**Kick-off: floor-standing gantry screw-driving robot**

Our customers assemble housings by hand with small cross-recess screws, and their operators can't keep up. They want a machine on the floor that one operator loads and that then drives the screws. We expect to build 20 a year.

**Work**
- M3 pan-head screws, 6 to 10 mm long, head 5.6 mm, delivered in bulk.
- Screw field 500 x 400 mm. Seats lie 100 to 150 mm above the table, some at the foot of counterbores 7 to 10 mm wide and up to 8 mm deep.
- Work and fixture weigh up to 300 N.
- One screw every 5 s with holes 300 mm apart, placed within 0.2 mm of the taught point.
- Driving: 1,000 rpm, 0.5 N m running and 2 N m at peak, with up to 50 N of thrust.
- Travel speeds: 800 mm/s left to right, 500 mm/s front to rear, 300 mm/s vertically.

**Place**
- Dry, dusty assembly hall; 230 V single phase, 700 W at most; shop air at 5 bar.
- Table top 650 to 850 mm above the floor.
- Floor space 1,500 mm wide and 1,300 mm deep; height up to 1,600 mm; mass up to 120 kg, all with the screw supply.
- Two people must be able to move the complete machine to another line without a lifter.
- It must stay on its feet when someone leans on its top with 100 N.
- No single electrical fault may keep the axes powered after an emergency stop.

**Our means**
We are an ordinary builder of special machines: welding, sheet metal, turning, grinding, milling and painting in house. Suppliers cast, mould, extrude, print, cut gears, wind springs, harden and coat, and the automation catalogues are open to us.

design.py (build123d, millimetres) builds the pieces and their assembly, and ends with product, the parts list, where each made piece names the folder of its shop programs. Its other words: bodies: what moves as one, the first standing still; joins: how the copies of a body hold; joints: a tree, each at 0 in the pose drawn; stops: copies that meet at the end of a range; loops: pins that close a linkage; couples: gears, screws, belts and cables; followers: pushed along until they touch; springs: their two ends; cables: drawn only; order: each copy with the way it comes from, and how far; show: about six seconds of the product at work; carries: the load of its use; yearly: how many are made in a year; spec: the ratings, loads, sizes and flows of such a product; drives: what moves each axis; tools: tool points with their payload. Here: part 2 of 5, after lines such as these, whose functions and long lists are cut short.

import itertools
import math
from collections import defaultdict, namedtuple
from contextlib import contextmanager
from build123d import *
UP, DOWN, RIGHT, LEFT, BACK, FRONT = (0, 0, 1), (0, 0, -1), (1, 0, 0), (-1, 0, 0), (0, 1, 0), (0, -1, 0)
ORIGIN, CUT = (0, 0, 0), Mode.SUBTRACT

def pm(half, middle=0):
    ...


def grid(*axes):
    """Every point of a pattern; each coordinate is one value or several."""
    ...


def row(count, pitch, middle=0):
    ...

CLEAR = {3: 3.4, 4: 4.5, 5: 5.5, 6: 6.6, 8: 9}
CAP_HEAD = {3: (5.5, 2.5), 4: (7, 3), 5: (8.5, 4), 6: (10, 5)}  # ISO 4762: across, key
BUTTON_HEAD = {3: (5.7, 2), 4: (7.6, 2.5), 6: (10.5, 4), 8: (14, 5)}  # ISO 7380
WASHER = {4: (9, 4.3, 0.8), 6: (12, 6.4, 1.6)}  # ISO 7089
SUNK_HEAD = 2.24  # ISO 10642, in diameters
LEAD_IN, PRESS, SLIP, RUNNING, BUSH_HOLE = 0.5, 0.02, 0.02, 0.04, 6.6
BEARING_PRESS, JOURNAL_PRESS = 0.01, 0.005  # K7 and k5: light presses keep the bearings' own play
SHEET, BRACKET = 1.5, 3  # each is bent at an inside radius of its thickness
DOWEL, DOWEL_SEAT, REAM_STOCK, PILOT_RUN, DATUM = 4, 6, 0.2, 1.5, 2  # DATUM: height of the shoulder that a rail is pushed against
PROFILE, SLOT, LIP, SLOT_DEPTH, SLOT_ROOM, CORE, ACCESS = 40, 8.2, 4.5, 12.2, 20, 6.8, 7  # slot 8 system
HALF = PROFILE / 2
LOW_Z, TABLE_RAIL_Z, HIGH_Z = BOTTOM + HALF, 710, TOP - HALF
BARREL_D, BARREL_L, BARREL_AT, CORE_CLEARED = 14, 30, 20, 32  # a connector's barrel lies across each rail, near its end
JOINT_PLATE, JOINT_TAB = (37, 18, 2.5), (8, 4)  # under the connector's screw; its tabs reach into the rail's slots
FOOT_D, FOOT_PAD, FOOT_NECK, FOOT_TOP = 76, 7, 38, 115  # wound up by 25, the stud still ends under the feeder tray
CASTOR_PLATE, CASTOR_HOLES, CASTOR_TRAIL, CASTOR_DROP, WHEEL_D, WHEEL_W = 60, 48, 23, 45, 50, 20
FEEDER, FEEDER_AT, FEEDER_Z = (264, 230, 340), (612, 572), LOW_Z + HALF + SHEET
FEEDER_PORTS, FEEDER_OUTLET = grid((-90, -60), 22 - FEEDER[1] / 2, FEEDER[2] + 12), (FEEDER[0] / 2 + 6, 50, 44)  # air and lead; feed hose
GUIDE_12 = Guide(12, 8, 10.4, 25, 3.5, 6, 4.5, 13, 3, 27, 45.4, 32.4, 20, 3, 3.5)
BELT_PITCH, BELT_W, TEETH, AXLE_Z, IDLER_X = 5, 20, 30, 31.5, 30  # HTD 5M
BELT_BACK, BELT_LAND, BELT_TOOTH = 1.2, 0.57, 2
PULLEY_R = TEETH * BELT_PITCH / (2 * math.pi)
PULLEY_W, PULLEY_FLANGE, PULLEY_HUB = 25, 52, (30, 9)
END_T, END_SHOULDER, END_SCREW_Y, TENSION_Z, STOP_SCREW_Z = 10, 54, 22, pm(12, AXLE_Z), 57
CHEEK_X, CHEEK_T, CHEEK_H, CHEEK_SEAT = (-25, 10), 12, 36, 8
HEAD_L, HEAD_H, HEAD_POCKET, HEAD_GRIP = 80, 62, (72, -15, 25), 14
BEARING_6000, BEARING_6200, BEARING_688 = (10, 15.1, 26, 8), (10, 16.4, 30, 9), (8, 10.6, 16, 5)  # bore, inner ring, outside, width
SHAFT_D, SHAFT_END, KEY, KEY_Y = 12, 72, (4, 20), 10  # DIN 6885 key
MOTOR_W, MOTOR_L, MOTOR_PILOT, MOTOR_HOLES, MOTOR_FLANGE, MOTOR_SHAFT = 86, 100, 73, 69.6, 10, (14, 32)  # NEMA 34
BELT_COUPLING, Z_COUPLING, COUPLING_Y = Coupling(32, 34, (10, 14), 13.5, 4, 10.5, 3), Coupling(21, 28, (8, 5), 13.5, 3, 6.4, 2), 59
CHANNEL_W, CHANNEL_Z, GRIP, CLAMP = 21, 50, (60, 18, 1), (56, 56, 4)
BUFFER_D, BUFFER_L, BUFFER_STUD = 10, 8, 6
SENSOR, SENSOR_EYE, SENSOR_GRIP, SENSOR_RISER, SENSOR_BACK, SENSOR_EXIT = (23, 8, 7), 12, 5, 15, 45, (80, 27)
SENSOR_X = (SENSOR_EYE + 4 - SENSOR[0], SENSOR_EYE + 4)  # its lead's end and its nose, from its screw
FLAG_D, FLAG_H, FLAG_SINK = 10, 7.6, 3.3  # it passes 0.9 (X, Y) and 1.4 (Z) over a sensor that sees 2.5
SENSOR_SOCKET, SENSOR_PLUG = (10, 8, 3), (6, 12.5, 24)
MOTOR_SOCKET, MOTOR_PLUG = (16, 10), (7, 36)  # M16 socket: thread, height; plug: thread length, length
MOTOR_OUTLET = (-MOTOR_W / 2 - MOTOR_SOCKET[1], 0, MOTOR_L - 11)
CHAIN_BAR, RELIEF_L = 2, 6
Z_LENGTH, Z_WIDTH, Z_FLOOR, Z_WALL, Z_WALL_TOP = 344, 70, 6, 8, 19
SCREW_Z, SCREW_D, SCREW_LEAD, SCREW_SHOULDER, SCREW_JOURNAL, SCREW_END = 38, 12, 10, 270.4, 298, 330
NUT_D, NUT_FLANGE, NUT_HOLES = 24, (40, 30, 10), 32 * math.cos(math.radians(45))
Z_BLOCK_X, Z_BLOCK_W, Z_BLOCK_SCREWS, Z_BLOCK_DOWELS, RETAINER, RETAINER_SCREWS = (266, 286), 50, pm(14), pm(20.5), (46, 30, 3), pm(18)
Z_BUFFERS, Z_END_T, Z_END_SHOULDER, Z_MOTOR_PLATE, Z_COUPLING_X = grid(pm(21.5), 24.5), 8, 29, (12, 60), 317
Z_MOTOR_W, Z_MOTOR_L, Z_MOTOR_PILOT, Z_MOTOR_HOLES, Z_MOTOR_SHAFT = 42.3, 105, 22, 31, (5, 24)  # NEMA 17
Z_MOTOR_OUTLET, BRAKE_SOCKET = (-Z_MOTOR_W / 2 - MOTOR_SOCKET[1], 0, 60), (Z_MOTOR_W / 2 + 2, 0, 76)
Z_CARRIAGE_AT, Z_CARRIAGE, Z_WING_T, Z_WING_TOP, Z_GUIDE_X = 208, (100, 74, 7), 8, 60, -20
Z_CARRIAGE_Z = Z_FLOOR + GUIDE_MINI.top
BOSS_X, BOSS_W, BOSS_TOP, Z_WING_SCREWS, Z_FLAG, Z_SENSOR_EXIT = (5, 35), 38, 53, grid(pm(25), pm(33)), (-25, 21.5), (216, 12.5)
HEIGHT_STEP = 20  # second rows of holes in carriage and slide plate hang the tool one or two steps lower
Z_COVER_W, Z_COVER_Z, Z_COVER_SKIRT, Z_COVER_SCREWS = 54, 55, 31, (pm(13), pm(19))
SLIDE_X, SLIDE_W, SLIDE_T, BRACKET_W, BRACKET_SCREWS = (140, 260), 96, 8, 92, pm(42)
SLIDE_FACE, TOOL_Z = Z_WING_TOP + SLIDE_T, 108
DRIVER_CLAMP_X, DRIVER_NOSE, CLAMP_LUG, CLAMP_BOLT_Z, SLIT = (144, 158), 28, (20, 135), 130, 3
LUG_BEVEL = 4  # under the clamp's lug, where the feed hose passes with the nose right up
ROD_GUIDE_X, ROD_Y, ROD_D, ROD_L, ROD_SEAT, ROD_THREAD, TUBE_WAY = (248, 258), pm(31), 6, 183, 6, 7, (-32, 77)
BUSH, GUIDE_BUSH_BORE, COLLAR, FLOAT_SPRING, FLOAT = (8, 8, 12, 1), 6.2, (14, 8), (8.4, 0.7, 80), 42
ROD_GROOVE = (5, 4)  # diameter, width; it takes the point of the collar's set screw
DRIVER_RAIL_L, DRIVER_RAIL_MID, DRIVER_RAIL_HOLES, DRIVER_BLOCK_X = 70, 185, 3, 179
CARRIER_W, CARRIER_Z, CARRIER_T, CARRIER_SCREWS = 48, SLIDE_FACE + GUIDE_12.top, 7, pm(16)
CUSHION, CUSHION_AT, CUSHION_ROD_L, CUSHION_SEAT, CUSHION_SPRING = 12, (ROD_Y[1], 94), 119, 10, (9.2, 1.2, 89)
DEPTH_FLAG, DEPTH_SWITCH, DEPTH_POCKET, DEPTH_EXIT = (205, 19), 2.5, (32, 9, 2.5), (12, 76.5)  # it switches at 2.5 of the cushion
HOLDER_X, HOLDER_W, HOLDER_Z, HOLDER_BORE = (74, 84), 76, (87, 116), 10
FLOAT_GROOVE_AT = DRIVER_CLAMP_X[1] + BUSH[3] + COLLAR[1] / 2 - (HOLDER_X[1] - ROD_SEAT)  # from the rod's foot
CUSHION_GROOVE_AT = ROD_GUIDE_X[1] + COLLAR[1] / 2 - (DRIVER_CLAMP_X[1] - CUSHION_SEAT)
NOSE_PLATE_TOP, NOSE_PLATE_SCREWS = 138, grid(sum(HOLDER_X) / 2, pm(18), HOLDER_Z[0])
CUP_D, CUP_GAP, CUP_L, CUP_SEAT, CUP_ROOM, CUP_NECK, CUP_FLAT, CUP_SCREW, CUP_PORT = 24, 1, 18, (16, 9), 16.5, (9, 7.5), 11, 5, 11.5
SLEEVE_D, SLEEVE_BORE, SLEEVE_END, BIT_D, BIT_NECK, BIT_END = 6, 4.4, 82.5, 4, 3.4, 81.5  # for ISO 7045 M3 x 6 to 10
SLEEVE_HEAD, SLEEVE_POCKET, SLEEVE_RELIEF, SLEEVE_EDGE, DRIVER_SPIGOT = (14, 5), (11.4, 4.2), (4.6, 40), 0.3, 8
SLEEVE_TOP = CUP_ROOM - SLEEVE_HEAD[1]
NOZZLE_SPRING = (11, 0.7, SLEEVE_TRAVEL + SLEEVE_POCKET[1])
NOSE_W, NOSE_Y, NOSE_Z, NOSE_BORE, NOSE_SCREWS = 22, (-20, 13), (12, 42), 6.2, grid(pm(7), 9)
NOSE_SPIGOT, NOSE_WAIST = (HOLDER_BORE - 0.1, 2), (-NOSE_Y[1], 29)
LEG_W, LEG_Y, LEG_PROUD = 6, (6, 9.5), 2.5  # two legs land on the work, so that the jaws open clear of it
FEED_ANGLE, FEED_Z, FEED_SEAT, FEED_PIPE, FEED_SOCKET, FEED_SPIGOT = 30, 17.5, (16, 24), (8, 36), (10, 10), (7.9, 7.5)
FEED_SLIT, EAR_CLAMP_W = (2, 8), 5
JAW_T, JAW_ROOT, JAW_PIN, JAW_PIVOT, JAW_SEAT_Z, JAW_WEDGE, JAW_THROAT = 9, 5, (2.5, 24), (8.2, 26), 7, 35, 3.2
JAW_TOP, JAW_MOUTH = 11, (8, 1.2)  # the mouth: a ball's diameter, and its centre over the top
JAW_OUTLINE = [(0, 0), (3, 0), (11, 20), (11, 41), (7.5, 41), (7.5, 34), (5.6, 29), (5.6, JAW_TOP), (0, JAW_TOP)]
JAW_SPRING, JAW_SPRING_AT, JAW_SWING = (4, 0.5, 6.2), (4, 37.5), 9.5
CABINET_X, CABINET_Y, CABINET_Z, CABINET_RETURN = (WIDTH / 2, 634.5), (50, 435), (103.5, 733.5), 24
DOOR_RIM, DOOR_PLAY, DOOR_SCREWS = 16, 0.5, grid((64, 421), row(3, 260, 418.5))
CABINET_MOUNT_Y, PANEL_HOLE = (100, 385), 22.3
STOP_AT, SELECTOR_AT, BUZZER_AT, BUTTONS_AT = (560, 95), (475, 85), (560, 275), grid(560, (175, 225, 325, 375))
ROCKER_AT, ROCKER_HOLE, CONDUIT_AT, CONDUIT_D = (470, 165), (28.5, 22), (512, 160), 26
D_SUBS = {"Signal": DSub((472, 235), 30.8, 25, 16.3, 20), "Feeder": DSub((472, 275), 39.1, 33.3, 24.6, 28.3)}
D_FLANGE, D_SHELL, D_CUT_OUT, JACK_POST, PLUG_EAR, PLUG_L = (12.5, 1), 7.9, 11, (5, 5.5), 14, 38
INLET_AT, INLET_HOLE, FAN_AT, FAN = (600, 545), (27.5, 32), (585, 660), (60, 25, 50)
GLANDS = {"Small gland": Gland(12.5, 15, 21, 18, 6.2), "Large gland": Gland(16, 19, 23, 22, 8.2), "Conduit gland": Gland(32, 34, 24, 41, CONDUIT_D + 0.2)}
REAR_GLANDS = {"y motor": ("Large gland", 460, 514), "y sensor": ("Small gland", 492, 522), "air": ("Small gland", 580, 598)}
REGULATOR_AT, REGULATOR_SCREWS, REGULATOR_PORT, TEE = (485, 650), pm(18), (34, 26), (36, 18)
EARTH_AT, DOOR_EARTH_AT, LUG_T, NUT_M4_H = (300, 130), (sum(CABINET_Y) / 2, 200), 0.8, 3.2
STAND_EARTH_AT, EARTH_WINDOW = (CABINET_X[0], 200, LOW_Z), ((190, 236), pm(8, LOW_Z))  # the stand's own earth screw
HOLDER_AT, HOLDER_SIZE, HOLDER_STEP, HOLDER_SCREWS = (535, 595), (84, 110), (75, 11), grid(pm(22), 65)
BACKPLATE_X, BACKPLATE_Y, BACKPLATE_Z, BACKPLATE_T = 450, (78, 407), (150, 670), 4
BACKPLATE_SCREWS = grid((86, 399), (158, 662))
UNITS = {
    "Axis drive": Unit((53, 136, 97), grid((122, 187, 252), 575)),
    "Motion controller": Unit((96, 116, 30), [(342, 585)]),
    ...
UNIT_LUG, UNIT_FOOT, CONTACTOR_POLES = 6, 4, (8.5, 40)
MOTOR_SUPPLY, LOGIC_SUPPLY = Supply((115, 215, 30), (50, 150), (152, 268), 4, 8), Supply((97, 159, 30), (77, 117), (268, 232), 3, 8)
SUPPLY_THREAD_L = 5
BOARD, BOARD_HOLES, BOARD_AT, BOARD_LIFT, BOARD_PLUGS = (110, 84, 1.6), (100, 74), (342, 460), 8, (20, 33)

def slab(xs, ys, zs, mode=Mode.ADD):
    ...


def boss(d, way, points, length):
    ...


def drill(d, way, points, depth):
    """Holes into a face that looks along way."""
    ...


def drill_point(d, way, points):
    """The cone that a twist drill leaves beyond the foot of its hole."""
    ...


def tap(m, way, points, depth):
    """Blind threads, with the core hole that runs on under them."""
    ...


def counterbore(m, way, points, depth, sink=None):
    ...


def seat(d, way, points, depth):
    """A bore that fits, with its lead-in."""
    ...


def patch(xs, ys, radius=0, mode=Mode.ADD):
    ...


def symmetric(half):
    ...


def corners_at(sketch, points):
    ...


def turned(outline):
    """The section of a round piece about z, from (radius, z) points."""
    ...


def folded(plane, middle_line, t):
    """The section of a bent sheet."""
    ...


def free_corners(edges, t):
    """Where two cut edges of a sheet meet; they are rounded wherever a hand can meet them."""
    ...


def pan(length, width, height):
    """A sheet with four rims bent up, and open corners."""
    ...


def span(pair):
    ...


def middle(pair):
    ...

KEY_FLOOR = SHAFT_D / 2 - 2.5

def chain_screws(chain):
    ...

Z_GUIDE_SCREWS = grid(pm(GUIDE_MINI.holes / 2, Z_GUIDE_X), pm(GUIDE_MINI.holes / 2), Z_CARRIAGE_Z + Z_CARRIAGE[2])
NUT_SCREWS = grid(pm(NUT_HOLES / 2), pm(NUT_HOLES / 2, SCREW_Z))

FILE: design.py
def make_z_carriage():
    length, width, t = Z_CARRIAGE
    top = Z_CARRIAGE_Z + t
    with BuildPart() as carriage:
        slab(pm(length / 2), pm(width / 2), (Z_CARRIAGE_Z, Z_WING_TOP))
        slab(pm(length / 2), pm(width / 2 - Z_WING_T), (top, Z_WING_TOP), CUT)
        with BuildSketch(Plane.XY.offset(Z_CARRIAGE_Z)):  # room for the ball nut's flange
            patch((BOSS_X[1], length), pm(NUT_FLANGE[0] / 2 + 1.5), 5.5)
        extrude(amount=t, mode=CUT)
        slab(BOSS_X, pm(BOSS_W / 2), (top, BOSS_TOP))
        seat(NUT_D + 0.1, RIGHT, [(BOSS_X[1], 0, SCREW_Z)], span(BOSS_X) + 1)
        tap(4, RIGHT, [(BOSS_X[1], *p) for p in NUT_SCREWS], 11.5)
        drill(CLEAR[3], UP, Z_GUIDE_SCREWS, t)
        drill(3, UP, [(*Z_FLAG, top)], t)
        tap(4, UP, [(x - lower, y, Z_WING_TOP) for x, y in Z_WING_SCREWS for lower in (0, HEIGHT_STEP)], 8)
    return carriage.part


Z_COVER_HOLES = grid(-Z_END_T / 2, Z_COVER_SCREWS[0], Z_COVER_Z + SHEET) + grid(middle(Z_BLOCK_X), Z_COVER_SCREWS[1], Z_COVER_Z + SHEET)


def make_z_cover():
    side = (Z_COVER_W - SHEET) / 2
    with BuildPart() as cover:
        section = folded(Plane.YZ.offset(-Z_END_T), symmetric([(side, Z_COVER_SKIRT), (side, Z_COVER_Z + SHEET / 2)]), SHEET)
        extrude(section, amount=Z_END_T + Z_LENGTH - 4)
        fillet(free_corners(cover.edges(), SHEET), 3)
        drill(CLEAR[3], UP, Z_COVER_HOLES, SHEET)
    return cover.part


# ---- Slide, driver mount and nose
SLIDE_SCREWS = [(Z_CARRIAGE_AT + x, y, SLIDE_FACE) for x, y in Z_WING_SCREWS]
DEPTH_SENSOR_AT = (DEPTH_FLAG[0] - FLAG_D / 2 + DEPTH_SWITCH + SENSOR_EYE, DEPTH_FLAG[1], SLIDE_FACE - DEPTH_POCKET[2])


def make_slide_plate():
    with BuildPart() as plate:
        with BuildSketch(Plane.XY.offset(Z_WING_TOP)):
            patch(SLIDE_X, pm(SLIDE_W / 2), 3)
        extrude(amount=SLIDE_T)
        with BuildSketch(Plane.XY.offset(SLIDE_FACE)):
            patch(pm(DEPTH_POCKET[0] / 2, DEPTH_SENSOR_AT[0] - middle(SENSOR_X)), pm(DEPTH_POCKET[1] / 2, DEPTH_SENSOR_AT[1]), 3.2)
        extrude(amount=-DEPTH_POCKET[2], mode=CUT)
        drill(3, UP, [DEPTH_SENSOR_AT], SLIDE_T)
        counterbore(4, UP, [(x + higher, y, z) for x, y, z in SLIDE_SCREWS for higher in (0, HEIGHT_STEP)], SLIDE_T)
        drill(CLEAR[4], UP, grid(middle(ROD_GUIDE_X), BRACKET_SCREWS, SLIDE_FACE), SLIDE_T)
        drill(3, UP, grid(row(DRIVER_RAIL_HOLES, GUIDE_12.pitch, DRIVER_RAIL_MID), 0, SLIDE_FACE), SLIDE_T)
    return plate.part


CARRIER_TOP = CARRIER_Z + CARRIER_T
DRIVER_BLOCK_SCREWS = grid(pm(GUIDE_12.holes / 2, DRIVER_BLOCK_X), pm(GUIDE_12.holes / 2), CARRIER_TOP)


def make_driver_carrier():
    """Rides on a short rail behind the driver; its top end meets the rod guide when the cushion is used up"""
    with BuildPart() as carrier:
        with BuildSketch(Plane.XY.offset(CARRIER_Z)):
            patch((DRIVER_CLAMP_X[0], ROD_GUIDE_X[0] - CUSHION), pm(CARRIER_W / 2), 2)
        extrude(amount=CARRIER_T)
        drill(CLEAR[3], UP, DRIVER_BLOCK_SCREWS, CARRIER_T)
        drill(3, UP, [(*DEPTH_FLAG, CARRIER_TOP)], CARRIER_T)
        drill(CLEAR[4], UP, grid(middle(DRIVER_CLAMP_X), CARRIER_SCREWS, CARRIER_TOP), CARRIER_T)
    return carrier.part


def make_driver_clamp():
    t, lug = span(DRIVER_CLAMP_X), CLAMP_LUG[0] / 2
    neck = (lug, TOOL_Z + 15)
    with BuildPart() as clamp:
        with BuildSketch(Plane.YZ) as outline:
            Polygon(*symmetric([(BRACKET_W / 2, CARRIER_TOP), (BRACKET_W / 2, TOOL_Z + 6), neck, (lug, CLAMP_LUG[1])]), align=None)
            fillet(corners_at(outline, symmetric([neck])), 4.5)
            patch(pm(SLIT / 2), (TOOL_Z, CLAMP_LUG[1]), mode=CUT)
        extrude(amount=t)
        chamfer(clamp.edges().group_by(Axis.Z)[-1].group_by(Axis.X)[0], LUG_BEVEL)
        seat(DRIVER_NOSE + RUNNING, RIGHT, [(t, 0, TOOL_Z)], t)
        seat(BUSH[0], RIGHT, grid(t, ROD_Y, TOOL_Z), t)
        drill(ROD_D, RIGHT, [(t, *CUSHION_AT)], CUSHION_SEAT)
        drill(CLEAR[3], RIGHT, [(t, *CUSHION_AT)], t)
        tap(4, DOWN, grid(t / 2, CARRIER_SCREWS, CARRIER_TOP), 10.5)
        drill(CLEAR[3], BACK, [(t / 2, lug, CLAMP_BOLT_Z)], lug)
        drill(3, FRONT, [(t / 2, -lug, CLAMP_BOLT_Z)], lug)
    return clamp.part


def make_rod_guide():
    t = span(ROD_GUIDE_X)
    with BuildPart() as guide:
        with BuildSketch(Plane.YZ):
            Polygon(*symmetric([(BRACKET_W / 2, SLIDE_FACE), (BRACKET_W / 2, TOOL_Z - 20), (ROD_Y[1] + 7, TOOL_Z + 8)]), align=None)
            with Locations((0, TOOL_Z)):
                RectangleRounded(46, 46, 12, mode=CUT)
        extrude(amount=t)
        seat(BUSH[0], LEFT, grid(0, ROD_Y, TOOL_Z) + [(0, *CUSHION_AT)], t)
        drill(BUSH_HOLE, LEFT, [(0, *TUBE_WAY)], t)
        drill(SENSOR_SOCKET[0], LEFT, [(0, *DEPTH_EXIT)], t)
        tap(4, DOWN, grid(t / 2, BRACKET_SCREWS, SLIDE_FACE), 10)
    return guide.part


def guide_rod(length, groove_at):
    with BuildPart() as rod:
        boss(ROD_D - RUNNING, UP, [ORIGIN], length)
        chamfer(rod.edges().filter_by(GeomType.CIRCLE), LEAD_IN)
        with BuildSketch(Plane.XY.offset(groove_at)):
            Circle(ROD_D / 2)
            Circle(ROD_GROOVE[0] / 2, mode=CUT)
        extrude(amount=ROD_GROOVE[1] / 2, both=True, mode=CUT)
        tap(3, DOWN, [ORIGIN], ROD_THREAD)
    return rod.part


def make_float_rod():
    return guide_rod(ROD_L, FLOAT_GROOVE_AT)


def make_cushion_rod():
    return guide_rod(CUSHION_ROD_L, CUSHION_GROOVE_AT)


def make_stop_collar():
    with BuildPart() as collar:
        boss(COLLAR[0], UP, [ORIGIN], COLLAR[1])
        drill(ROD_D, DOWN, [ORIGIN], COLLAR[1])
        drill(4, RIGHT, [(COLLAR[0] / 2, 0, COLLAR[1] / 2)], COLLAR[0] / 2)
    return collar.part


def tube(outside, bore, length):
    with BuildPart() as piece:
        with BuildSketch():
            Circle(outside / 2)
            Circle(bore / 2, mode=CUT)
        extrude(amount=length)
    return piece.part


def coil(outside, wire, fitted):
    """A coil spring is drawn as the tube that it fills"""
    return tube(outside, outside - 2 * wire, fitted)


def make_float_spring():
    return coil(*FLOAT_SPRING)


def make_cushion_spring():
    return coil(*CUSHION_SPRING)


def make_jaw_spring():
    return coil(*JAW_SPRING)


def make_nozzle_spring():
    return coil(*NOZZLE_SPRING)


def make_nose_holder():
    t = span(HOLDER_X)
    with BuildPart() as holder:
        with BuildSketch(Plane.YZ):
            patch(pm(HOLDER_W / 2), HOLDER_Z, 5)
        extrude(amount=t)
        seat(HOLDER_BORE, RIGHT, [(t, 0, TOOL_Z)], t)
        drill(ROD_D, RIGHT, grid(t, ROD_Y, TOOL_Z), ROD_SEAT)
        drill(CLEAR[3], RIGHT, grid(t, ROD_Y, TOOL_Z), t)
        counterbore(3, RIGHT, [(t, x, TOOL_Z - y) for x, y in NOSE_SCREWS], t, 4.5)
        tap(3, DOWN, [(t / 2, y, z) for _, y, z in NOSE_PLATE_SCREWS], 8.5)
    return holder.part


def make_nose_plate():
    """Rides with the nose, on both sides of the carrier, and keeps the vacuum tube off the rods."""
    with BuildPart() as plate:
        with BuildSketch(Plane.XY.offset(HOLDER_Z[0])) as outline:
            patch((HOLDER_X[0], NOSE_PLATE_TOP), pm(BRACKET_W / 2))
            patch((HOLDER_X[1], NOSE_PLATE_TOP), pm(CARRIER_W / 2 + 1.5), mode=CUT)
            fillet(outline.vertices(), 3)
        extrude(amount=-BRACKET)
        drill(CLEAR[3], UP, NOSE_PLATE_SCREWS, BRACKET)
    return plate.part


FEED_WAY = (0, -math.sin(math.radians(FEED_ANGLE)), math.cos(math.radians(FEED_ANGLE)))


def along_feed(distance):
    return (0, FEED_WAY[1] * distance, FEED_Z + FEED_WAY[2] * distance)


FEED_SCREW = (NOSE_W / 2, *along_feed(middle(FEED_SEAT))[1:])


def make_nose_body():
    """The blown screw comes down the slanted bore, is turned by the far wall and falls into the jaws, under the bit."""
    _, y, z = mouth = along_feed(FEED_SEAT[1])
    slope, (under, top) = math.tan(math.radians(FEED_ANGLE)), NOSE_Z
    legs = symmetric([(-NOSE_Y[1], under), (-LEG_Y[1], -LEG_PROUD), (-LEG_Y[0], -LEG_PROUD), (-LEG_Y[0], under)])
    with BuildPart() as nose:
        with BuildSketch(Plane.YZ) as outline:
            Polygon(*legs, (NOSE_Y[1], top), (y + (top - z) / slope, top), (NOSE_Y[0], z + (NOSE_Y[0] - y) * slope), NOSE_WAIST, align=None)
            fillet(corners_at(outline, grid(pm(LEG_Y[0]), under) + [NOSE_WAIST]), 3.2)
            fillet(outline.vertices().group_by(Axis.Y)[0], 0.8)
        extrude(amount=NOSE_W / 2, both=True)
        boss(NOSE_SPIGOT[0], UP, [(0, 0, top)], NOSE_SPIGOT[1])
        drill(NOSE_BORE, DOWN, [ORIGIN], top + NOSE_SPIGOT[1])
        drill(NOSE_BORE - 0.2, FEED_WAY, [mouth], FEED_SEAT[1])
        drill(FEED_PIPE[0], FEED_WAY, [mouth], span(FEED_SEAT))
        drill_point(FEED_PIPE[0], FEED_WAY, [along_feed(FEED_SEAT[0])])
        for side in (-1, 1):
            slab((side * LEG_W / 2, side * NOSE_W), NOSE_Y, (-LEG_PROUD, under), CUT)
            slab((side * JAW_ROOT, side * NOSE_W), pm(JAW_T / 2 + 0.1), NOSE_Z, CUT)
            drill(JAW_SPRING[0] + 0.4, (side, 0, 0), [(side * JAW_ROOT, 0, JAW_SPRING_AT[1])], JAW_ROOT - JAW_SPRING_AT[0])
        drill(JAW_PIN[0], BACK, grid(pm(JAW_PIVOT[0]), NOSE_Y[1], JAW_PIVOT[1]), span(NOSE_Y))  # right through, for the punch
        drill(4, RIGHT, [FEED_SCREW], NOSE_W / 2)
        tap(3, UP, [(*p, top) for p in NOSE_SCREWS], 6)
    return nose.part


WEDGE_WAY = (math.sin(math.radians(JAW_WEDGE)), 0, math.cos(math.radians(JAW_WEDGE)))


def make_jaw():
    """The two channels close in to a wedge, where the screw hangs by its head until sleeve and bit push it through with 4 to 6 N."""
    bend = [(0, 0, JAW_SEAT_Z)]
    with BuildPart() as jaw:
        with BuildSketch(Plane.XZ) as outline:
            Polygon(*JAW_OUTLINE, align=None)
            fillet(corners_at(outline, [JAW_OUTLINE[5], JAW_OUTLINE[7]]), 2.2)
        extrude(amount=JAW_T / 2, both=True)
        drill(NOSE_BORE, DOWN, bend, NOSE_Z[0])
        with Locations(*bend):
            Sphere(NOSE_BORE / 2, rotation=(0, 0, 180), mode=CUT)
        drill(NOSE_BORE, WEDGE_WAY, bend, JAW_SEAT_Z)
        drill(JAW_THROAT, DOWN, [ORIGIN], JAW_SEAT_Z)
        with Locations((0, 0, JAW_TOP + JAW_MOUTH[1])):  # lead-in for the screw's tip
            Sphere(JAW_MOUTH[0] / 2, rotation=(0, 0, 180), mode=CUT)
        drill(JAW_PIN[0] + 0.1, BACK, [(JAW_PIVOT[0], JAW_T / 2, JAW_PIVOT[1])], JAW_T)
        drill(JAW_SPRING[0] + 0.4, LEFT, [(JAW_SPRING_AT[0], 0, JAW_SPRING_AT[1])], JAW_SPRING[2])
    return jaw.part


def make_feed_pipe():
    with BuildPart() as pipe:
        boss(FEED_SPIGOT[0], UP, [ORIGIN], FEED_SPIGOT[1])  # one set screw frees it from the nose, to clear a jam
        boss(FEED_SOCKET[0], DOWN, [(0, 0, FEED_PIPE[1])], FEED_PIPE[1] - FEED_SPIGOT[1])
        chamfer(pipe.edges().filter_by(GeomType.CIRCLE).sort_by(Axis.Z)[0], 0.3)
        drill(NOSE_BORE - 0.2, DOWN, [ORIGIN], FEED_PIPE[1])
        drill(FEED_PIPE[0], UP, [(0, 0, FEED_PIPE[1])], FEED_SOCKET[1])  # for the 8 mm feed hose
        with BuildSketch(Plane.YZ):  # slit, so that the ear clamp closes the socket on the hose
            with Locations((0, FEED_PIPE[1])):
                SlotOverall(2 * FEED_SLIT[1], FEED_SLIT[0], rotation=90)
        extrude(amount=FEED_SOCKET[0], both=True, mode=CUT)
    return pipe.part


def make_nozzle_holder():
    """Sits on the driver's spigot, guides the sleeve and leads the vacuum to it."""
    top = [(0, 0, -CUP_GAP)]
    with BuildPart() as holder:
        boss(CUP_D, DOWN, top, CUP_L - CUP_GAP)
        boss(CUP_NECK[0], DOWN, [(0, 0, -CUP_L)], CUP_NECK[1])
        chamfer(holder.edges().filter_by(GeomType.CIRCLE).sort_by(Axis.Z)[0], LEAD_IN)
        drill(CUP_SEAT[0], UP, top, CUP_SEAT[1])
        drill(CUP_SEAT[0] - REAM_STOCK, UP, top, CUP_ROOM - CUP_GAP)
        drill(SLEEVE_D, UP, top, CUP_L + CUP_NECK[1])
        slab(pm(CUP_D), (CUP_FLAT, CUP_D), (0, -CUP_L), CUT)
        drill(5, BACK, [(0, CUP_FLAT, -CUP_PORT)], CUP_FLAT / 2)
        drill(4, FRONT, [(0, -CUP_D / 2, -CUP_SCREW)], CUP_D / 4)
    return holder.part


def make_suction_nozzle():
    """Air is drawn up between this sleeve and the bit. Its spring outpushes the jaws, so its rim stays on the screw's head; the bit takes most of the thrust."""
    top = [(0, 0, -SLEEVE_TOP)]
    with BuildPart() as nozzle:
        boss(SLEEVE_HEAD[0], DOWN, top, SLEEVE_HEAD[1])
        boss(SLEEVE_D - RUNNING, DOWN, top, SLEEVE_END - SLEEVE_TOP)
        chamfer(nozzle.edges().filter_by(GeomType.CIRCLE).sort_by(Axis.Z)[0], SLEEVE_EDGE)
        for d, depth in (SLEEVE_POCKET, SLEEVE_RELIEF, (SLEEVE_BORE, SLEEVE_END)):
            drill(d, UP, top, depth)
    return nozzle.part


# ---- Cabinet, about its lower left front corner
CABINET_AT = (CABINET_X[0], CABINET_Y[0], CABINET_Z[0])
CABINET = (span(CABINET_X), span(CABINET_Y), span(CABINET_Z))
CABINET_MOUNT = grid(CABINET_X[0] + SHEET, CABINET_MOUNT_Y, (LOW_Z, TABLE_RAIL_Z))
TEE_AT = (REGULATOR_AT[0] + REGULATOR_PORT[0], CABINET_Y[1] + REGULATOR_PORT[1], REGULATOR_AT[1])
FAN_SCREWS = grid(pm(FAN[2] / 2, FAN_AT[0]), CABINET_Y[1], pm(FAN[2] / 2, FAN_AT[1]))
REGULATOR_HOLES = grid([REGULATOR_AT[0] + x for x in REGULATOR_SCREWS], CABINET_Y[1], REGULATOR_AT[1] + 38)
HOLDER_HOLES = [(HOLDER_AT[0] + x, CABINET_Y[0], HOLDER_AT[1] + z) for x, z in HOLDER_SCREWS]
CLINCH = {3: (4.2, 6.3, 1.5), 4: (5.4, 7.9, 2)}  # shank, body, height
STANDOFF_D = 7.1


def in_cabinet(points):
    return [tuple(a - b for a, b in zip(p, CABINET_AT)) for p in points]


def make_cabinet_shell():
    w, d, h = CABINET
    t = SHEET / 2
    with BuildPart() as shell:
        extrude(folded(Plane.XY, [(w - t, CABINET_RETURN), (w - t, t), (t, t), (t, d - t), (w - t, d - t), (w - t, d - CABINET_RETURN)], SHEET), amount=h)
        drill(CLEAR[6], RIGHT, in_cabinet(CABINET_MOUNT), SHEET)
        drill(STANDOFF_D, LEFT, in_cabinet([(CABINET_X[0], *p) for p in BACKPLATE_SCREWS]), SHEET)
        drill(4, LEFT, in_cabinet([(CABINET_X[0], *EARTH_AT)]), SHEET)
        drill(CLINCH[4][0], RIGHT, in_cabinet([(CABINET_X[1], *p) for p in DOOR_SCREWS]), SHEET)
        drill(CLINCH[4][0], FRONT, in_cabinet(HOLDER_HOLES), SHEET)
        drill(CLINCH[4][0], BACK, in_cabinet(REGULATOR_HOLES), SHEET)
        drill(CLEAR[4], BACK, in_cabinet(FAN_SCREWS), SHEET)
        with BuildSketch(Plane((0, -CABINET_Y[0], -CABINET_Z[0]), x_dir=BACK, z_dir=RIGHT)):
            patch(*EARTH_WINDOW, 4)
        extrude(amount=SHEET, mode=CUT)
        with BuildSketch(Plane((-CABINET_X[0], d, -CABINET_Z[0]), x_dir=RIGHT, z_dir=FRONT)):
            with Locations(INLET_AT):
                Rectangle(*INLET_HOLE)  # IEC C14 inlet with fuse
            for name, *at in REAR_GLANDS.values():
                with Locations(tuple(at)):
                    Circle(GLANDS[name].thread / 2 + 0.1)
            with Locations(FAN_AT), GridLocations(0, 7, 1, 7):
                SlotOverall(40, 4)
        extrude(amount=SHEET, mode=CUT)
    return shell.part


def end_panel():
    patch((0, CABINET[0] - 2), (0, CABINET[1]), 2 * SHEET)


def make_cabinet_top():
    with BuildPart() as panel:
        with BuildSketch():
            end_panel()
            with Locations(*in_cabinet([STOP_AT, SELECTOR_AT, BUZZER_AT, *BUTTONS_AT])):
                Circle(PANEL_HOLE / 2, mode=CUT)  # 22 mm control units
            with Locations(*in_cabinet([CONDUIT_AT])):
                Circle(GLANDS["Conduit gland"].thread / 2 + 0.1, mode=CUT)
            with Locations(*in_cabinet([ROCKER_AT])):
                Rectangle(*ROCKER_HOLE, mode=CUT)
            for d_sub in D_SUBS.values():
                with Locations(*in_cabinet([d_sub.at])):
                    Rectangle(d_sub.cut_out, D_CUT_OUT, mode=CUT)
                    SlotCenterToCenter(d_sub.holes, 3.2, mode=CUT)  # the jack posts' holes run into the cut-out
        extrude(amount=SHEET)
    return panel.part


def make_cabinet_floor():
    with BuildPart() as panel:
        with BuildSketch():
            end_panel()
            with Locations((CABINET[0] / 2, CABINET[1] / 2)), GridLocations(0, 20, 1, 12):
                SlotOverall(100, 4, mode=CUT)  # air inlet
        extrude(amount=SHEET)
    return panel.part


def make_cabinet_door():
    over = 2 * (SHEET + DOOR_PLAY)
    with BuildPart() as door:
        pan(CABINET[1] + over, CABINET[2] + 2 * SHEET + over, DOOR_RIM)
        drill(CLEAR[5], DOWN, [(y - middle(CABINET_Y), z - middle(CABINET_Z), 0) for y, z in DOOR_SCREWS], SHEET)
        drill(4, DOWN, [(0, DOOR_EARTH_AT[1] - middle(CABINET_Z), 0)], SHEET)
    return door.part


def unit_screws(unit):
    return [(x, y + dy, UNIT_FOOT) for x, y in unit.places for dy in pm(unit.size[1] / 2 + UNIT_LUG)]


def supply_screws(supply, z):
    return grid(*(pm(pitch / 2, at) for pitch, at in zip(supply.holes, supply.at)), z)


BOARD_SCREWS = grid(*(pm(pitch / 2, at) for pitch, at in zip(BOARD_HOLES, BOARD_AT)))


def make_backplate():
    with BuildPart() as plate:
        with BuildSketch():
            patch(BACKPLATE_Y, BACKPLATE_Z, 3)
        extrude(amount=-BACKPLATE_T)
        drill(CLEAR[4], UP, [(*p, 0) for p in BACKPLATE_SCREWS], BACKPLATE_T)
        for supply in (MOTOR_SUPPLY, LOGIC_SUPPLY):
            drill(CLEAR[supply.thread], UP, supply_screws(supply, 0), BACKPLATE_T)
        drill(4, UP, [(x, y, 0) for unit in UNITS.values() for x, y, _ in unit_screws(unit)], BACKPLATE_T)
        drill(3, UP, [(*p, 0) for p in BOARD_SCREWS], BACKPLATE_T)
    return plate.part


def make_interface_board():
    with BuildPart() as board:
        with BuildSketch():
            Rectangle(*BOARD[:2])
            with GridLocations(*BOARD_HOLES, 2, 2):
                Circle(1.6, mode=CUT)
        extrude(amount=BOARD[2])
    return board.part


def make_pendant_holder():
    """Its tongue goes up into the pocket under the pendant's head"""
    step, out = HOLDER_STEP
    with BuildPart() as holder:
        line = [(-SHEET / 2, 0), (-SHEET / 2, step), (-out, step), (-out, HOLDER_SIZE[1])]
        extrude(folded(Plane.YZ, line, SHEET), amount=HOLDER_SIZE[0] / 2, both=True)
        fillet(free_corners(holder.edges(), SHEET), 4)
        drill(CLEAR[4], BACK, [(x, 0, z) for x, z in HOLDER_SCREWS], SHEET)
    return holder.part


# ---- Bought fasteners
def hexagon(across_flats, z):
    with BuildSketch(Plane.XY.offset(z)) as outline:
        RegularPolygon(across_flats / 2, 6, major_radius=False)
    return outline.sketch


def make_cap_screw(m, length):
    head, key = CAP_HEAD[m]
    with BuildPart() as screw:
        revolve(turned([(0, -length), (m / 2, -length), (m / 2, 0), (head / 2, 0), (head / 2, m), (0, m)]))
        extrude(hexagon(key, m), amount=-0.55 * m, mode=CUT)
    return screw.part


def make_button_screw(m, length):
    head, key = BUTTON_HEAD[m]
    with BuildPart() as screw:
        revolve(turned([(0, -length), (m / 2, -length), (m / 2, 0), (head / 2, 0), (0.45 * head, 0.22 * m), (0.24 * head, 0.55 * m), (0, 0.55 * m)]))
        extrude(hexagon(key, 0.55 * m), amount=-0.35 * m, mode=CUT)
    return screw.part


def make_countersunk_screw(m, length):
    head = SUNK_HEAD * m
    with BuildPart() as screw:
        revolve(turned([(0, -length), (m / 2, -length), (m / 2, (m - head) / 2), (head / 2, 0), (0, 0)]))
        extrude(hexagon(BUTTON_HEAD[m][1], 0), amount=-0.44 * m, mode=CUT)
    return screw.part


def make_hexagon_screw(m, length):
    with BuildPart() as screw:
        extrude(hexagon(CAP_HEAD[m][0], 0), amount=0.7 * m)
        boss(m, DOWN, [ORIGIN], length)
    return screw.part


def make_washer(m):
    return tube(*WASHER[m])


def make_set_screw(m, length):
    with BuildPart() as screw:
        revolve(turned([(0, -length), (m / 2 - 0.5, -length), (m / 2, 0.5 - length), (m / 2, 0), (0, 0)]))
        extrude(hexagon(m / 2, 0), amount=-m / 2, mode=CUT)
    return screw.part


def make_nut(m, across_flats, height):
    with BuildPart() as nut:
        extrude(hexagon(across_flats, 0), amount=height)
        Hole(m / 2)
    return nut.part


def make_slot_nut(m):
    with BuildPart() as nut:
        with BuildSketch(Plane.YZ):
            Polygon(*symmetric([(4.35, -6.4), (6.75, -4), (6.75, 0), (3.9, 0), (3.9, 1.2)]), align=None)
        extrude(amount=10, both=True)
        Hole(m / 2)
    return nut.part


def make_joint_plate():
    """About the face that bears behind the slot's lips. Its teeth, which cut through the anodising, are left out"""
    length, width, t = JOINT_PLATE
    with BuildPart() as plate:
        slab(pm(length / 2), pm(width / 2), (0, t))
        for side in (-1, 1):
            slab((side * length / 2, side * (length / 2 - t)), pm(JOINT_TAB[0] / 2), (0, -LIP - JOINT_TAB[1]))
        Hole(4.2)
    return plate.part


def make_joint_barrel():
    """About its cross thread, which runs along x."""
    with BuildPart() as barrel:
        boss(BARREL_D - 0.04, DOWN, [(0, 0, HALF - 1)], BARREL_L - 1)
        slab(pm(BARREL_D), pm(0.75), (HALF - 2.5, HALF), CUT)
        drill(8, RIGHT, [(BARREL_D / 2, 0, 0)], BARREL_D)
    return barrel.part


def make_clinch_nut(m):
    shank, body, height = CLINCH[m]
    with BuildPart() as nut:
        revolve(turned([(m / 2, -0.9), (shank / 2, -0.9), (shank / 2, 0), (body / 2, 0), (body / 2, height), (m / 2, height)]))
    return nut.part


def make_clinch_standoff():
    return tube(STANDOFF_D, 4, BACKPLATE_X - CABINET_X[0])


def make_pin(d, length):
    with BuildPart() as pin:
        boss(d, UP, [ORIGIN], length)
    return pin.part


def make_dowel(length):
    with BuildPart() as dowel:
        boss(DOWEL, UP, [ORIGIN], length)
        chamfer(dowel.edges().filter_by(GeomType.CIRCLE), 0.4)
    return dowel.part


def make_spring_pin(d, length):
    with BuildPart() as pin:
        boss(d, UP, [ORIGIN], length)
        chamfer(pin.edges().filter_by(GeomType.CIRCLE), 0.25)
        Hole(d / 2 - 0.5)
        slab(pm(0.15), (0, d), (0, length), CUT)
    return pin.part


def make_ring_terminal(m):
    with BuildPart() as terminal:
        boss(2 * m, UP, [ORIGIN], LUG_T)
        slab(pm(2), (0, 9), (0, LUG_T))
        boss(4.4, BACK, [(0, 8, 2.3)], 6)
        drill(m + 0.3, DOWN, [ORIGIN], LUG_T)
    return terminal.part


def make_board_standoff():
    with BuildPart() as standoff:
        extrude(hexagon(5.5, 0), amount=BOARD_LIFT)
        boss(3, DOWN, [ORIGIN], 6)
        drill(3, UP, [(0, 0, BOARD_LIFT)], 6)
    return standoff.part


def make_key():
    with BuildPart() as key:
        with BuildSketch():
            SlotOverall(KEY[1], KEY[0])
        extrude(amount=KEY[0])
    return key.part


# ---- Bought parts of the stand
def make_end_cap():
    with BuildPart() as cap:
        with BuildSketch():
            RectangleRounded(PROFILE, PROFILE, 3)
        extrude(amount=4)
        chamfer(cap.edges().group_by(Axis.Z)[-1], 1)
        boss(CORE + 0.09, DOWN, [ORIGIN], 10)
    return cap.part


def make_levelling_foot():
    rim = FOOT_D / 2 - 1
    with BuildPart() as foot:
        revolve(turned([(0, FOOT_PAD), (rim, FOOT_PAD), (rim, FOOT_PAD + 4), (rim - 10, FOOT_PAD + 13), (10, FOOT_NECK - 8), (0, FOOT_NECK - 8)]))
        extrude(hexagon(17, FOOT_NECK), amount=-8)
        boss(12, UP, [(0, 0, FOOT_NECK)], FOOT_TOP - FOOT_NECK)
    return foot.part


def make_foot_pad():
    with BuildPart() as pad:
        boss(FOOT_D, UP, [ORIGIN], FOOT_PAD)
        chamfer(pad.edges().filter_by(GeomType.CIRCLE), 1)
    return pad.part


def make_castor_plate():
    with BuildPart() as plate:
        with BuildSketch():
            RectangleRounded(CASTOR_PLATE, CASTOR_PLATE, 5)
            with GridLocations(CASTOR_HOLES, CASTOR_HOLES, 2, 2):
                Circle(3.2, mode=CUT)
        extrude(amount=-2)
        revolve(turned([(0, -2), (14.4, -2), (18.4, -5.9), (4, -5.9), (4, -12.1), (6, -12.1), (4, -14), (0, -14)]))  # race and king pin
    return plate.part


def make_castor_fork():
    axle = (-CASTOR_TRAIL, -CASTOR_DROP)
    with BuildPart() as fork:
        extrude(folded(Plane.YZ, symmetric([(13.5, -60), (13.5, -11)]), 2), amount=WHEEL_D, both=True)
        with BuildSketch(Plane.XZ):
            Polygon((20, -10), (20, -18), (axle[0] + 4, axle[1] - 8), (axle[0] - 5, axle[1] - 7), (axle[0] - 8, axle[1]), (-20, -10), align=None)
        extrude(amount=WHEEL_D, both=True, mode=Mode.INTERSECT)
        revolve(turned([(0, -10), (20, -10), (18.4, -6), (0, -6)]))
        drill(8.2, UP, [ORIGIN], 13)
        boss(6, BACK, [(axle[0], -14.5, axle[1])], 29)
        for side in (-1, 1):
            boss(11, (0, side, 0), [(axle[0], side * 14.5, axle[1])], 4)
    return fork.part


def make_castor_wheel():
    r, w = WHEEL_D / 2, WHEEL_W / 2
    half = [(3.1, 12.3), (7.5, 12.3), (7.5, 6), (17, 6), (19, w), (r - 3, w), (r, w - 3)]
    with BuildPart() as wheel:
        revolve(turned(half + [(a, -b) for a, b in reversed(half)]))
    return wheel.part


def make_screw_feeder():
    w, d, h = FEEDER
    with BuildPart() as feeder:
        slab(pm(w / 2), pm(d / 2), (8, h))
        fillet(feeder.edges().filter_by(Axis.Z), 8)
        boss(24, UP, grid(pm(w / 2 - 25), pm(d / 2 - 25), 0), 8)
        slab(pm(w / 2 - 35), pm(d / 2 - 45), (h, h + 4))  # hopper lid and its knob
        boss(20, UP, [(0, 45, h)], 16)
        boss(16, DOWN, FEEDER_PORTS, 12)
        boss(16, LEFT, [FEEDER_OUTLET], 12)
    return feeder.part


# ---- Bought guides and drive parts
def rail_section(guide, play=0):
    w, n, h = guide.width / 2 + play, guide.waist / 2 + play, guide.height
    with BuildSketch(Plane.YZ) as section:
        Polygon(*symmetric([(w, 0), (w, 0.45 * h + play), (n, 0.58 * h + play), (n, 0.68 * h - play), (w, 0.8 * h - play), (w, h + play)]), align=None)
    return section.sketch

def make_guide_rail(guide, length, holes):
    with BuildPart() as rail:
        extrude(rail_section(guide), amount=length / 2, both=True)
        with Locations((0, 0, guide.height)), GridLocations(guide.pitch, 0, holes, 1):
            CounterBoreHole(guide.hole / 2, guide.head / 2, guide.sink)
    return rail.part


def block_holes(guide):
    return grid(pm(guide.holes / 2), pm(guide.holes / 2), guide.top)


def make_guide_block(guide):
    with BuildPart() as block:
        slab(pm(guide.steel_l / 2), pm(guide.block_w / 2), (guide.gap, guide.top))
        slab(pm(guide.block_l / 2), pm(guide.block_w / 2 - 0.5), (guide.gap, guide.top - 1))
        extrude(rail_section(guide, 0.05), amount=guide.block_l, both=True, mode=CUT)
        drill(guide.thread, UP, block_holes(guide), guide.deep)
    return block.part


def make_inner_ring(bearing):
    return tube(bearing[1], bearing[0], bearing[3])


def make_outer_ring(bearing):
    """With balls and seals, as one ring"""
    return tube(bearing[2], bearing[1] + 0.6, bearing[3])


def toothed_rim():
    with BuildSketch() as groove:
        Polygon((0.2, 1.8), (-BELT_TOOTH - 0.15, 1.2), (-BELT_TOOTH - 0.15, -1.2), (0.2, -1.8), align=None)
    with BuildPart() as rim:
        with BuildSketch():
            Circle(PULLEY_R - BELT_LAND)
            with PolarLocations(PULLEY_R - BELT_LAND, TEETH):
                add(groove.sketch, mode=CUT)
        extrude(amount=PULLEY_W / 2, both=True)
        for side in (-1, 1):
            boss(PULLEY_FLANGE, (0, 0, -side), [(0, 0, side * PULLEY_W / 2)], 1.5)
    return rim.part


HUB_SCREW = (PULLEY_HUB[0] / 2, 0, (PULLEY_W + PULLEY_HUB[1]) / 2)


def make_drive_pulley():
    with BuildPart() as pulley:
        add(toothed_rim())
        boss(PULLEY_HUB[0], UP, [(0, 0, PULLEY_W / 2)], PULLEY_HUB[1])
        Hole(SHAFT_D / 2)
        slab((0, KEY_FLOOR + KEY[0] + 0.3), pm(KEY[0] / 2 + 0.01), pm(PULLEY_W), CUT)
        drill(4, RIGHT, [HUB_SCREW], PULLEY_HUB[0] / 2)
    return pulley.part


def make_idler_pulley():
    with BuildPart() as pulley:
        add(toothed_rim())
        Hole(11)
        for side in (-1, 1):
            drill(BEARING_6000[2] - BEARING_PRESS, (0, 0, side), [(0, 0, side * PULLEY_W / 2)], BEARING_6000[3])
    return pulley.part


def make_idler_spacer():
    return tube(14, BEARING_6000[0] + 0.1, END_SCREW_Y - CHEEK_T / 2 - PULLEY_W / 2)


def make_bearing_spacer():
    return tube(14, BEARING_6000[0] + 0.1, PULLEY_W - 2 * BEARING_6000[3])


def belt_centres(module):
    return module.length + HEAD_L / 2 - IDLER_X


def make_belt(module):
    """Cut from the roll; its two ends butt under the carriage's clamp."""
    centres = belt_centres(module)
    half = centres + TEETH * BELT_PITCH / 2

    def on_loop(s, inward):
        lower, s = divmod(s % (2 * half), half)
        angle, r = max(s - centres, 0) / PULLEY_R, PULLEY_R - inward
        x, y = min(s, centres) - centres / 2 + r * math.sin(angle), r * math.cos(angle)
        return (-x, -y) if lower else (x, y)

    tooth = symmetric([(-1.5, BELT_LAND), (-1, BELT_LAND + BELT_TOOTH)])
    with BuildPart() as belt:
        with BuildSketch():
            SlotCenterToCenter(centres, 2 * (PULLEY_R + BELT_BACK))
            Polygon(*[on_loop(k * BELT_PITCH + s, inward) for k in range(round(2 * half / BELT_PITCH)) for s, inward in tooth], align=None, mode=CUT)
        extrude(amount=BELT_W, clean=False)
    return belt.part


def make_belt_grip():
    land = AXLE_Z + PULLEY_R - BELT_LAND
    with BuildPart() as grip:
        with BuildSketch(Plane.XY.offset(land)):
            RectangleRounded(*GRIP[:2], 4.5)
        extrude(amount=CHANNEL_Z - GRIP[2] - land)
        with BuildSketch(Plane.XZ):
            with GridLocations(BELT_PITCH, 0, GRIP[0] // BELT_PITCH + 1, 1):
                Polygon(*symmetric([(1.55, land), (1.05, land - BELT_TOOTH - 0.1)]), align=None)
        extrude(amount=GRIP[1], both=True, mode=CUT)
    return grip.part


def coupling_screws(coupling):
    return grid(coupling.seat, coupling.offset, (coupling.screw + 1.5, coupling.length - coupling.screw - 1.5))


def make_coupling(coupling):
    """Two slit clamp hubs with a bellows between them."""
    with BuildPart() as body:
        r, length = coupling.d / 2, coupling.length
        revolve(turned([(0, 0), (r, 0), (r, 0.38 * length), (r - 2, 0.38 * length), (r - 2, 0.62 * length), (r, 0.62 * length), (r, length), (0, length)]))
        drill(coupling.bores[0], DOWN, [ORIGIN], coupling.step)
        drill(coupling.bores[1], UP, [(0, 0, length)], length - coupling.step)
        for ends in ((0, 0.38 * length), (0.62 * length, length)):
            slab(pm(0.5), (0, r), ends, CUT)
        screws = coupling_screws(coupling)
        drill(CAP_HEAD[coupling.screw][0] + 0.3, LEFT, screws, r)
        drill(coupling.screw + 0.3, RIGHT, screws, coupling.seat)
        drill(coupling.screw, RIGHT, screws, coupling.d)
    return body.part


def make_axis_motor():
    with BuildPart() as motor:
        with BuildSketch():
            RectangleRounded(MOTOR_W, MOTOR_W, 5)
        extrude(amount=MOTOR_L)
        chamfer(motor.edges().group_by(Axis.Z)[-1], 2)
        with BuildSketch(Plane.XY.offset(MOTOR_FLANGE)):  # room for the screw heads
            with GridLocations(MOTOR_W, MOTOR_W, 2, 2):
                RectangleRounded(27, 27, 5)
        extrude(amount=MOTOR_L, mode=CUT)
        with BuildSketch(Plane.XY.offset(22)):  # flutes along the stack
            with PolarLocations(MOTOR_W / 2, 4), GridLocations(0, 13, 1, 4):
                Rectangle(2, 4)
        extrude(amount=56, mode=CUT)
        with BuildSketch(Plane.XY.offset(20), Plane.XY.offset(79)):  # seams of the end caps
            Rectangle(MOTOR_W + 2, MOTOR_W + 2)
            Rectangle(MOTOR_W - 1.6, MOTOR_W - 1.6, mode=CUT)
        extrude(amount=1, mode=CUT)
        boss(MOTOR_PILOT, DOWN, [ORIGIN], 2)
        boss(MOTOR_SOCKET[0], RIGHT, [MOTOR_OUTLET], MOTOR_SOCKET[1])
        drill(MOTOR_SHAFT[0] + 0.1, DOWN, [(0, 0, -2)], 80)
        drill(CLEAR[5], DOWN, grid(pm(MOTOR_HOLES / 2), pm(MOTOR_HOLES / 2), 0), MOTOR_FLANGE)
    return motor.part


def make_motor_shaft(d, length):
    with BuildPart() as shaft:
        boss(d, UP, [(0, 0, -length)], length + 77)
        chamfer(shaft.edges().sort_by(Axis.Z)[0], LEAD_IN)
    return shaft.part


Z_MOTOR_THREADS = grid(pm(Z_MOTOR_HOLES / 2), pm(Z_MOTOR_HOLES / 2), 0)


def make_z_motor():
    with BuildPart() as motor:
        slab(pm(Z_MOTOR_W / 2), pm(Z_MOTOR_W / 2), (0, Z_MOTOR_L))
        chamfer(motor.edges().filter_by(Axis.Z), 4)
        with BuildSketch(*[Plane.XY.offset(z) for z in (8, 48, 86)]):  # seams of stack, brake and encoder
            Rectangle(Z_MOTOR_W + 2, Z_MOTOR_W + 2)
            Rectangle(Z_MOTOR_W - 1, Z_MOTOR_W - 1, mode=CUT)
        extrude(amount=0.8, mode=CUT)
        boss(Z_MOTOR_PILOT, DOWN, [ORIGIN], 2)
        boss(11, LEFT, [BRAKE_SOCKET], 2)
        drill(8, RIGHT, [BRAKE_SOCKET], SENSOR_PLUG[0] + 2)
        boss(MOTOR_SOCKET[0], RIGHT, [Z_MOTOR_OUTLET], MOTOR_SOCKET[1])
        drill(Z_MOTOR_SHAFT[0] + 0.1, DOWN, [(0, 0, -2)], 80)
        drill(3, DOWN, Z_MOTOR_THREADS, 5)
    return motor.part


def make_ball_screw():
    """The ball track is left plain"""
    r, foot, journal, end = SCREW_D / 2, (BEARING_688[0] + JOURNAL_PRESS) / 2, BEARING_6000[0] / 2, Z_COUPLING.bores[0] / 2
    with BuildPart() as screw:
        revolve(turned([(0, -6), (foot - 0.5, -6), (foot, -5.5), (foot, 0), (r - 1, 0), (r, 1), (r, SCREW_SHOULDER), (journal, SCREW_SHOULDER),
                        (journal, SCREW_JOURNAL), (end, SCREW_JOURNAL), (end, SCREW_END), (0, SCREW_END)]))
    return screw.part


def make_ball_nut():
    with BuildPart() as nut:
        with BuildSketch():
            Circle(NUT_FLANGE[0] / 2)
            Rectangle(NUT_FLANGE[1], NUT_FLANGE[0], mode=Mode.INTERSECT)
            with GridLocations(NUT_HOLES, NUT_HOLES, 2, 2):
                Circle(CLEAR[4] / 2, mode=CUT)
        extrude(amount=NUT_FLANGE[2])
        boss(NUT_D, DOWN, [ORIGIN], span(BOSS_X))
        Hole(SCREW_D / 2 + 0.2)
    return nut.part


def make_bearing_lock_nut():
    with BuildPart() as nut:
        boss(14, UP, [ORIGIN], 4)
        extrude(hexagon(16, 4), amount=5)
        Hole(BEARING_6000[0] / 2)
    return nut.part


def make_buffer(d, length):
    with BuildPart() as buffer:
        boss(d, UP, [ORIGIN], length)
        boss(4, DOWN, [ORIGIN], BUFFER_STUD)
    return buffer.part


def make_sensor():
    """About its screw; the sensing face looks up, at +x."""
    with BuildPart() as sensor:
        slab(SENSOR_X, pm(SENSOR[1] / 2), (0, SENSOR[2]))
        drill(3.2, DOWN, [ORIGIN], SENSOR[2])
        drill(6, UP, [(0, 0, SENSOR[2])], SENSOR[2] - SENSOR_GRIP)
    return sensor.part


def make_sensor_socket():
    """It is wired to the sensor's short lead; its contacts are left out"""
    thread, length, flange = SENSOR_SOCKET
    with BuildPart() as socket:
        extrude(hexagon(12, 0), amount=flange)
        boss(thread, DOWN, [ORIGIN], length)
        drill(8, UP, [(0, 0, flange)], SENSOR_PLUG[0] + 2)
    return socket.part


def make_sensor_plug():
    """About the socket's mouth, with its screwed ring, as one solid"""
    reach, height, arm = SENSOR_PLUG
    with BuildPart() as plug:
        revolve(turned([(0, -reach), (4, -reach), (4, 0), (5, 0), (5, height + 4), (4, height + 5), (0, height + 5)]))
        boss(8, RIGHT, [(0, 0, height)], arm - 8)
        boss(5.5, RIGHT, [(0, 0, height)], arm)
    return plug.part


def make_motor_plug():
    """About the socket's end, with its screwed ring and cable clamp, as one solid"""
    r, (reach, length) = MOTOR_SOCKET[0] / 2, MOTOR_PLUG
    with BuildPart() as plug:
        revolve(turned([(0, 0), (r, 0), (r, -reach), (r + 1.5, -reach), (r + 1.5, 3), (r + 0.5, 3), (r + 0.5, 16), (r - 1.5, 20), (r - 1.5, length - reach), (0, length - reach)]))
    return plug.part


def make_sensor_riser():
    return tube(8, 3.2, SENSOR_RISER)


def make_rod_bush(inside):
    outside, length, flange, t = BUSH
    bore = inside / 2
    with BuildPart() as bush:
        revolve(turned([(bore, t - length), (outside / 2, t - length), (outside / 2, 0), (flange / 2, 0), (flange / 2, t), (bore, t)]))
    return bush.part


def chain_inside(chain):
    return chain.width / 2 - 2 * chain.wall - 0.2


def make_strain_relief(chain):
    with BuildPart() as insert:
        slab((0, RELIEF_L), pm(chain_inside(chain) + PRESS), pm(chain.height / 2 - CHAIN_BAR))
        for d, lane in chain.lines.values():
            drill(d, LEFT, [(0, lane, 0)], RELIEF_L)
            slab((0, RELIEF_L), pm(0.3, lane), (0, chain.height), CUT)  # slit, so that a lead goes in with its plug on
    return insert.part


def make_chain_link(chain, end=False):
    """Its outer cheeks snap over the pins of the link before; +z is the inside of the bend."""
    pitch, r, side, wall = chain.pitch, chain.height / 2, chain.width / 2, chain.wall
    socket, inside = r + 0.3, chain_inside(chain)
    nose = socket * math.sin(math.radians(chain.most) - math.acos(r / socket))  # the shoulders that limit the bend
    with BuildPart() as link:
        with BuildSketch(Plane.XZ.offset(inside)):
            SlotCenterPoint((pitch / 2, 0), (pitch, 0), chain.height)
        extrude(amount=side - inside)
        for x, start, reach in ((0, inside, (-r, nose)), (pitch, inside + wall, (pitch - nose, pitch + r))):
            with BuildSketch(Plane.XZ.offset(start)):
                patch(reach, pm(r))
                with Locations((x, 0)):
                    Circle(socket)
            extrude(amount=wall + 0.2, mode=CUT)
        boss(0.6 * r, FRONT, [(pitch, -inside, 0)], side - inside)
        drill(0.6 * r + 0.3, FRONT, [(0, -side, 0)], wall)
        mirror(about=Plane.XZ)
        slab((r + 1, pitch - 1), pm(inside), (-r, CHAIN_BAR - r))
        slab((1, r + 1), pm(inside - 0.3), (-r, CHAIN_BAR - r))
        if end:
            drill(CLEAR[4], UP, chain_screws(chain), CHAIN_BAR)
            if chain.inlet:
                drill(chain.inlet, DOWN, [(pitch / 2, 0, -r)], CHAIN_BAR)
        else:
            slab((r + 1, pitch - nose - 0.5), pm(inside), (r - CHAIN_BAR, r))
    return link.part


# ---- The electric screwdriver, about the underside of its clamp
def make_driver_nose():
    spigot = (CUP_SEAT[0] - SLIP) / 2
    with BuildPart() as nose:
        revolve(turned([(4.55, -DRIVER_SPIGOT), (spigot, -DRIVER_SPIGOT), (spigot, 0), (DRIVER_NOSE / 2, 0), (DRIVER_NOSE / 2, 14), (15.5, 14), (15.5, 30), (4.55, 30)]))
        with BuildSketch(Plane.XY.offset(17)):  # grip of the torque ring
            with PolarLocations(15.5, 12):
                Rectangle(1.2, 2)
        extrude(amount=10, mode=CUT)
    return nose.part


def make_driver_ring():
    with BuildPart() as ring:
        revolve(turned([(5, 30), (17, 30), (17, 40), (5, 40)]))
    return ring.part


def make_driver_case():
    with BuildPart() as case:
        with BuildSketch(Plane.XZ):
            with BuildLine():
                Spline((16, 40), (16, 95), (17, 140), (18.5, 175), (18, 200))
                RadiusArc((18, 200), (10, 219), -28)
                Polyline((10, 219), (0, 219), (0, 40), (16, 40))
            make_face()
        revolve()
        slab(pm(5, -3), (-20, -14), (122, 180), CUT)
        slab(pm(8), (-20, -16), (184, 197), CUT)
    return case.part


def make_driver_lever():
    with BuildPart() as lever:
        with BuildSketch(Plane.YZ.offset(-3)):
            Polygon((-14, 122.5), (-14, 179.5), (-20, 179.5), (-23, 150), (-21, 122.5), align=None)
        extrude(amount=4.8, both=True)
    return lever.part


def make_driver_switch():
    with BuildPart() as switch:
        slab(pm(7.8), (-19.5, -16), (184.2, 196.8))
        fillet(switch.edges().filter_by(Axis.Y), 2)
    return switch.part


DRIVER_TOP = 255


def make_driver_plug():
    with BuildPart() as plug:
        revolve(turned([(0, 219), (10, 219), (10, 238), (5, DRIVER_TOP), (0, DRIVER_TOP)]))
    return plug.part


def make_driver_spindle():
    with BuildPart() as spindle:
        boss(9, UP, [(0, 0, -9)], 48.9)
        drill(BIT_D, DOWN, [(0, 0, -9)], 14)  # 4 mm round-shank socket
    return spindle.part


def make_driver_bit():
    with BuildPart() as bit:
        revolve(turned([(0, -BIT_END), (0.5, -BIT_END), (BIT_NECK / 2, 2.5 - BIT_END), (BIT_NECK / 2, -13), (BIT_D / 2, -11), (BIT_D / 2, 5), (0, 5)]))
        with BuildSketch(Plane.XY.offset(-BIT_END)):  # PH1 cross
            with GridLocations(2.8, 2.8, 2, 2):
                Rectangle(2, 2)
        extrude(amount=6, mode=CUT)
    return bit.part


ELBOW_OUT, ELBOW_SIDE = TOOL_Z - CUP_FLAT - TUBE_WAY[1], 15


def make_vacuum_elbow():
    with BuildPart() as elbow:
        boss(5, DOWN, [ORIGIN], 3.5)
        extrude(hexagon(8, 0), amount=4)
        boss(7, UP, [(0, 0, 4)], ELBOW_OUT - 4)
        boss(9, RIGHT, [(-4.5, 0, ELBOW_OUT)], ELBOW_SIDE + 4.5)
        drill(2.5, DOWN, [(0, 0, -3.5)], ELBOW_OUT + 3.5)
        drill(4, RIGHT, [(ELBOW_SIDE, 0, ELBOW_OUT)], ELBOW_SIDE + 2)
    return elbow.part


def make_ear_clamp():
    r = FEED_SOCKET[0] / 2
    with BuildPart() as clamp:
        with BuildSketch():
            Circle(r + 0.5)
            patch((0, r + 3), pm(2), 1)
            Circle(r - PRESS, mode=CUT)
            patch((0, r + 2.5), pm(1.5), 0.5, CUT)
        extrude(amount=EAR_CLAMP_W)
    return clamp.part


# ---- Bought electrics
def make_unit(name):
    """A cased unit with a screw lug at each end and a row of insulated terminals on its face, as one solid"""
    w, length, h = UNITS[name].size
    with BuildPart() as unit:
        slab(pm(w / 2), pm(length / 2), (0, h))
        slab(pm(min(w / 2, 12)), pm(length / 2 + 2 * UNIT_LUG - 1), (0, UNIT_FOOT))
        drill(CLEAR[4], UP, grid(0, pm(length / 2 + UNIT_LUG), UNIT_FOOT), UNIT_FOOT)
        if name in ("Solenoid valve", "Vacuum ejector"):
            boss(11, UP, grid(0, row(3, 18), h), 8)  # two push-in ports and the plug
        elif name == "Contactor":
            slab(pm(w / 2), pm(length / 2 - 4), (h, h + 8))
            with BuildSketch(Plane.XY.offset(h + 8)):
                with GridLocations(*CONTACTOR_POLES, 5, 2):
                    Rectangle(4, 4)
            extrude(amount=-1, mode=CUT)
        else:
            slab(pm(6), pm(length / 2 - 4), (h, h + 8))
            with BuildSketch(Plane.XY.offset(h + 8)):
                with GridLocations(0, 10, 1, int(length / 10) - 1):
                    Rectangle(4, 4)
            extrude(amount=-1, mode=CUT)
        if name == "Axis drive":
            with BuildSketch(Plane.XZ):  # heat sink
                with Locations((w / 2, h / 2)), GridLocations(0, 10, 1, 8):
                    Rectangle(24, 6)
            extrude(amount=length, both=True, mode=CUT)
    return unit.part


def supply_threads(supply):
    return grid(pm(supply.holes[0] / 2), pm(supply.holes[1] / 2), 0)


def make_supply(supply):
    w, length, h = supply.size
    with BuildPart() as case:
        slab(pm(w / 2), pm(length / 2), (0, h))
        slab(pm(w / 2), (length / 2 - 17, length / 2), (12, h), CUT)
        slab(pm(36), (length / 2 - 15, length / 2 - 3), (12, 24))  # terminals
        with BuildSketch(Plane.XY.offset(h)):  # vents
            with GridLocations(w / 2.5, 10, 2, 7):
                Rectangle(w / 4, 4)
        extrude(amount=-1, mode=CUT)
        drill(supply.thread, DOWN, supply_threads(supply), SUPPLY_THREAD_L)
    return case.part


def control_body(depth):
    """The thread, and the contact blocks as one prism"""
    boss(22, DOWN, [ORIGIN], 14)
    slab(pm(7), pm(7), (-depth, 0))


def make_emergency_stop():
    with BuildPart() as button:
        revolve(turned([(0, 0), (14.75, 0), (14.75, 11), (9, 11), (9, 20), (19, 22), (20, 31), (15, 37), (0, 39)]))
        control_body(47)
    return button.part


def make_push_button():
    with BuildPart() as button:
        revolve(turned([(0, 0), (13.5, 0), (12.5, 4), (10, 4), (10, 2), (9.5, 2), (9.5, 6), (0, 6)]))
        control_body(34)
    return button.part
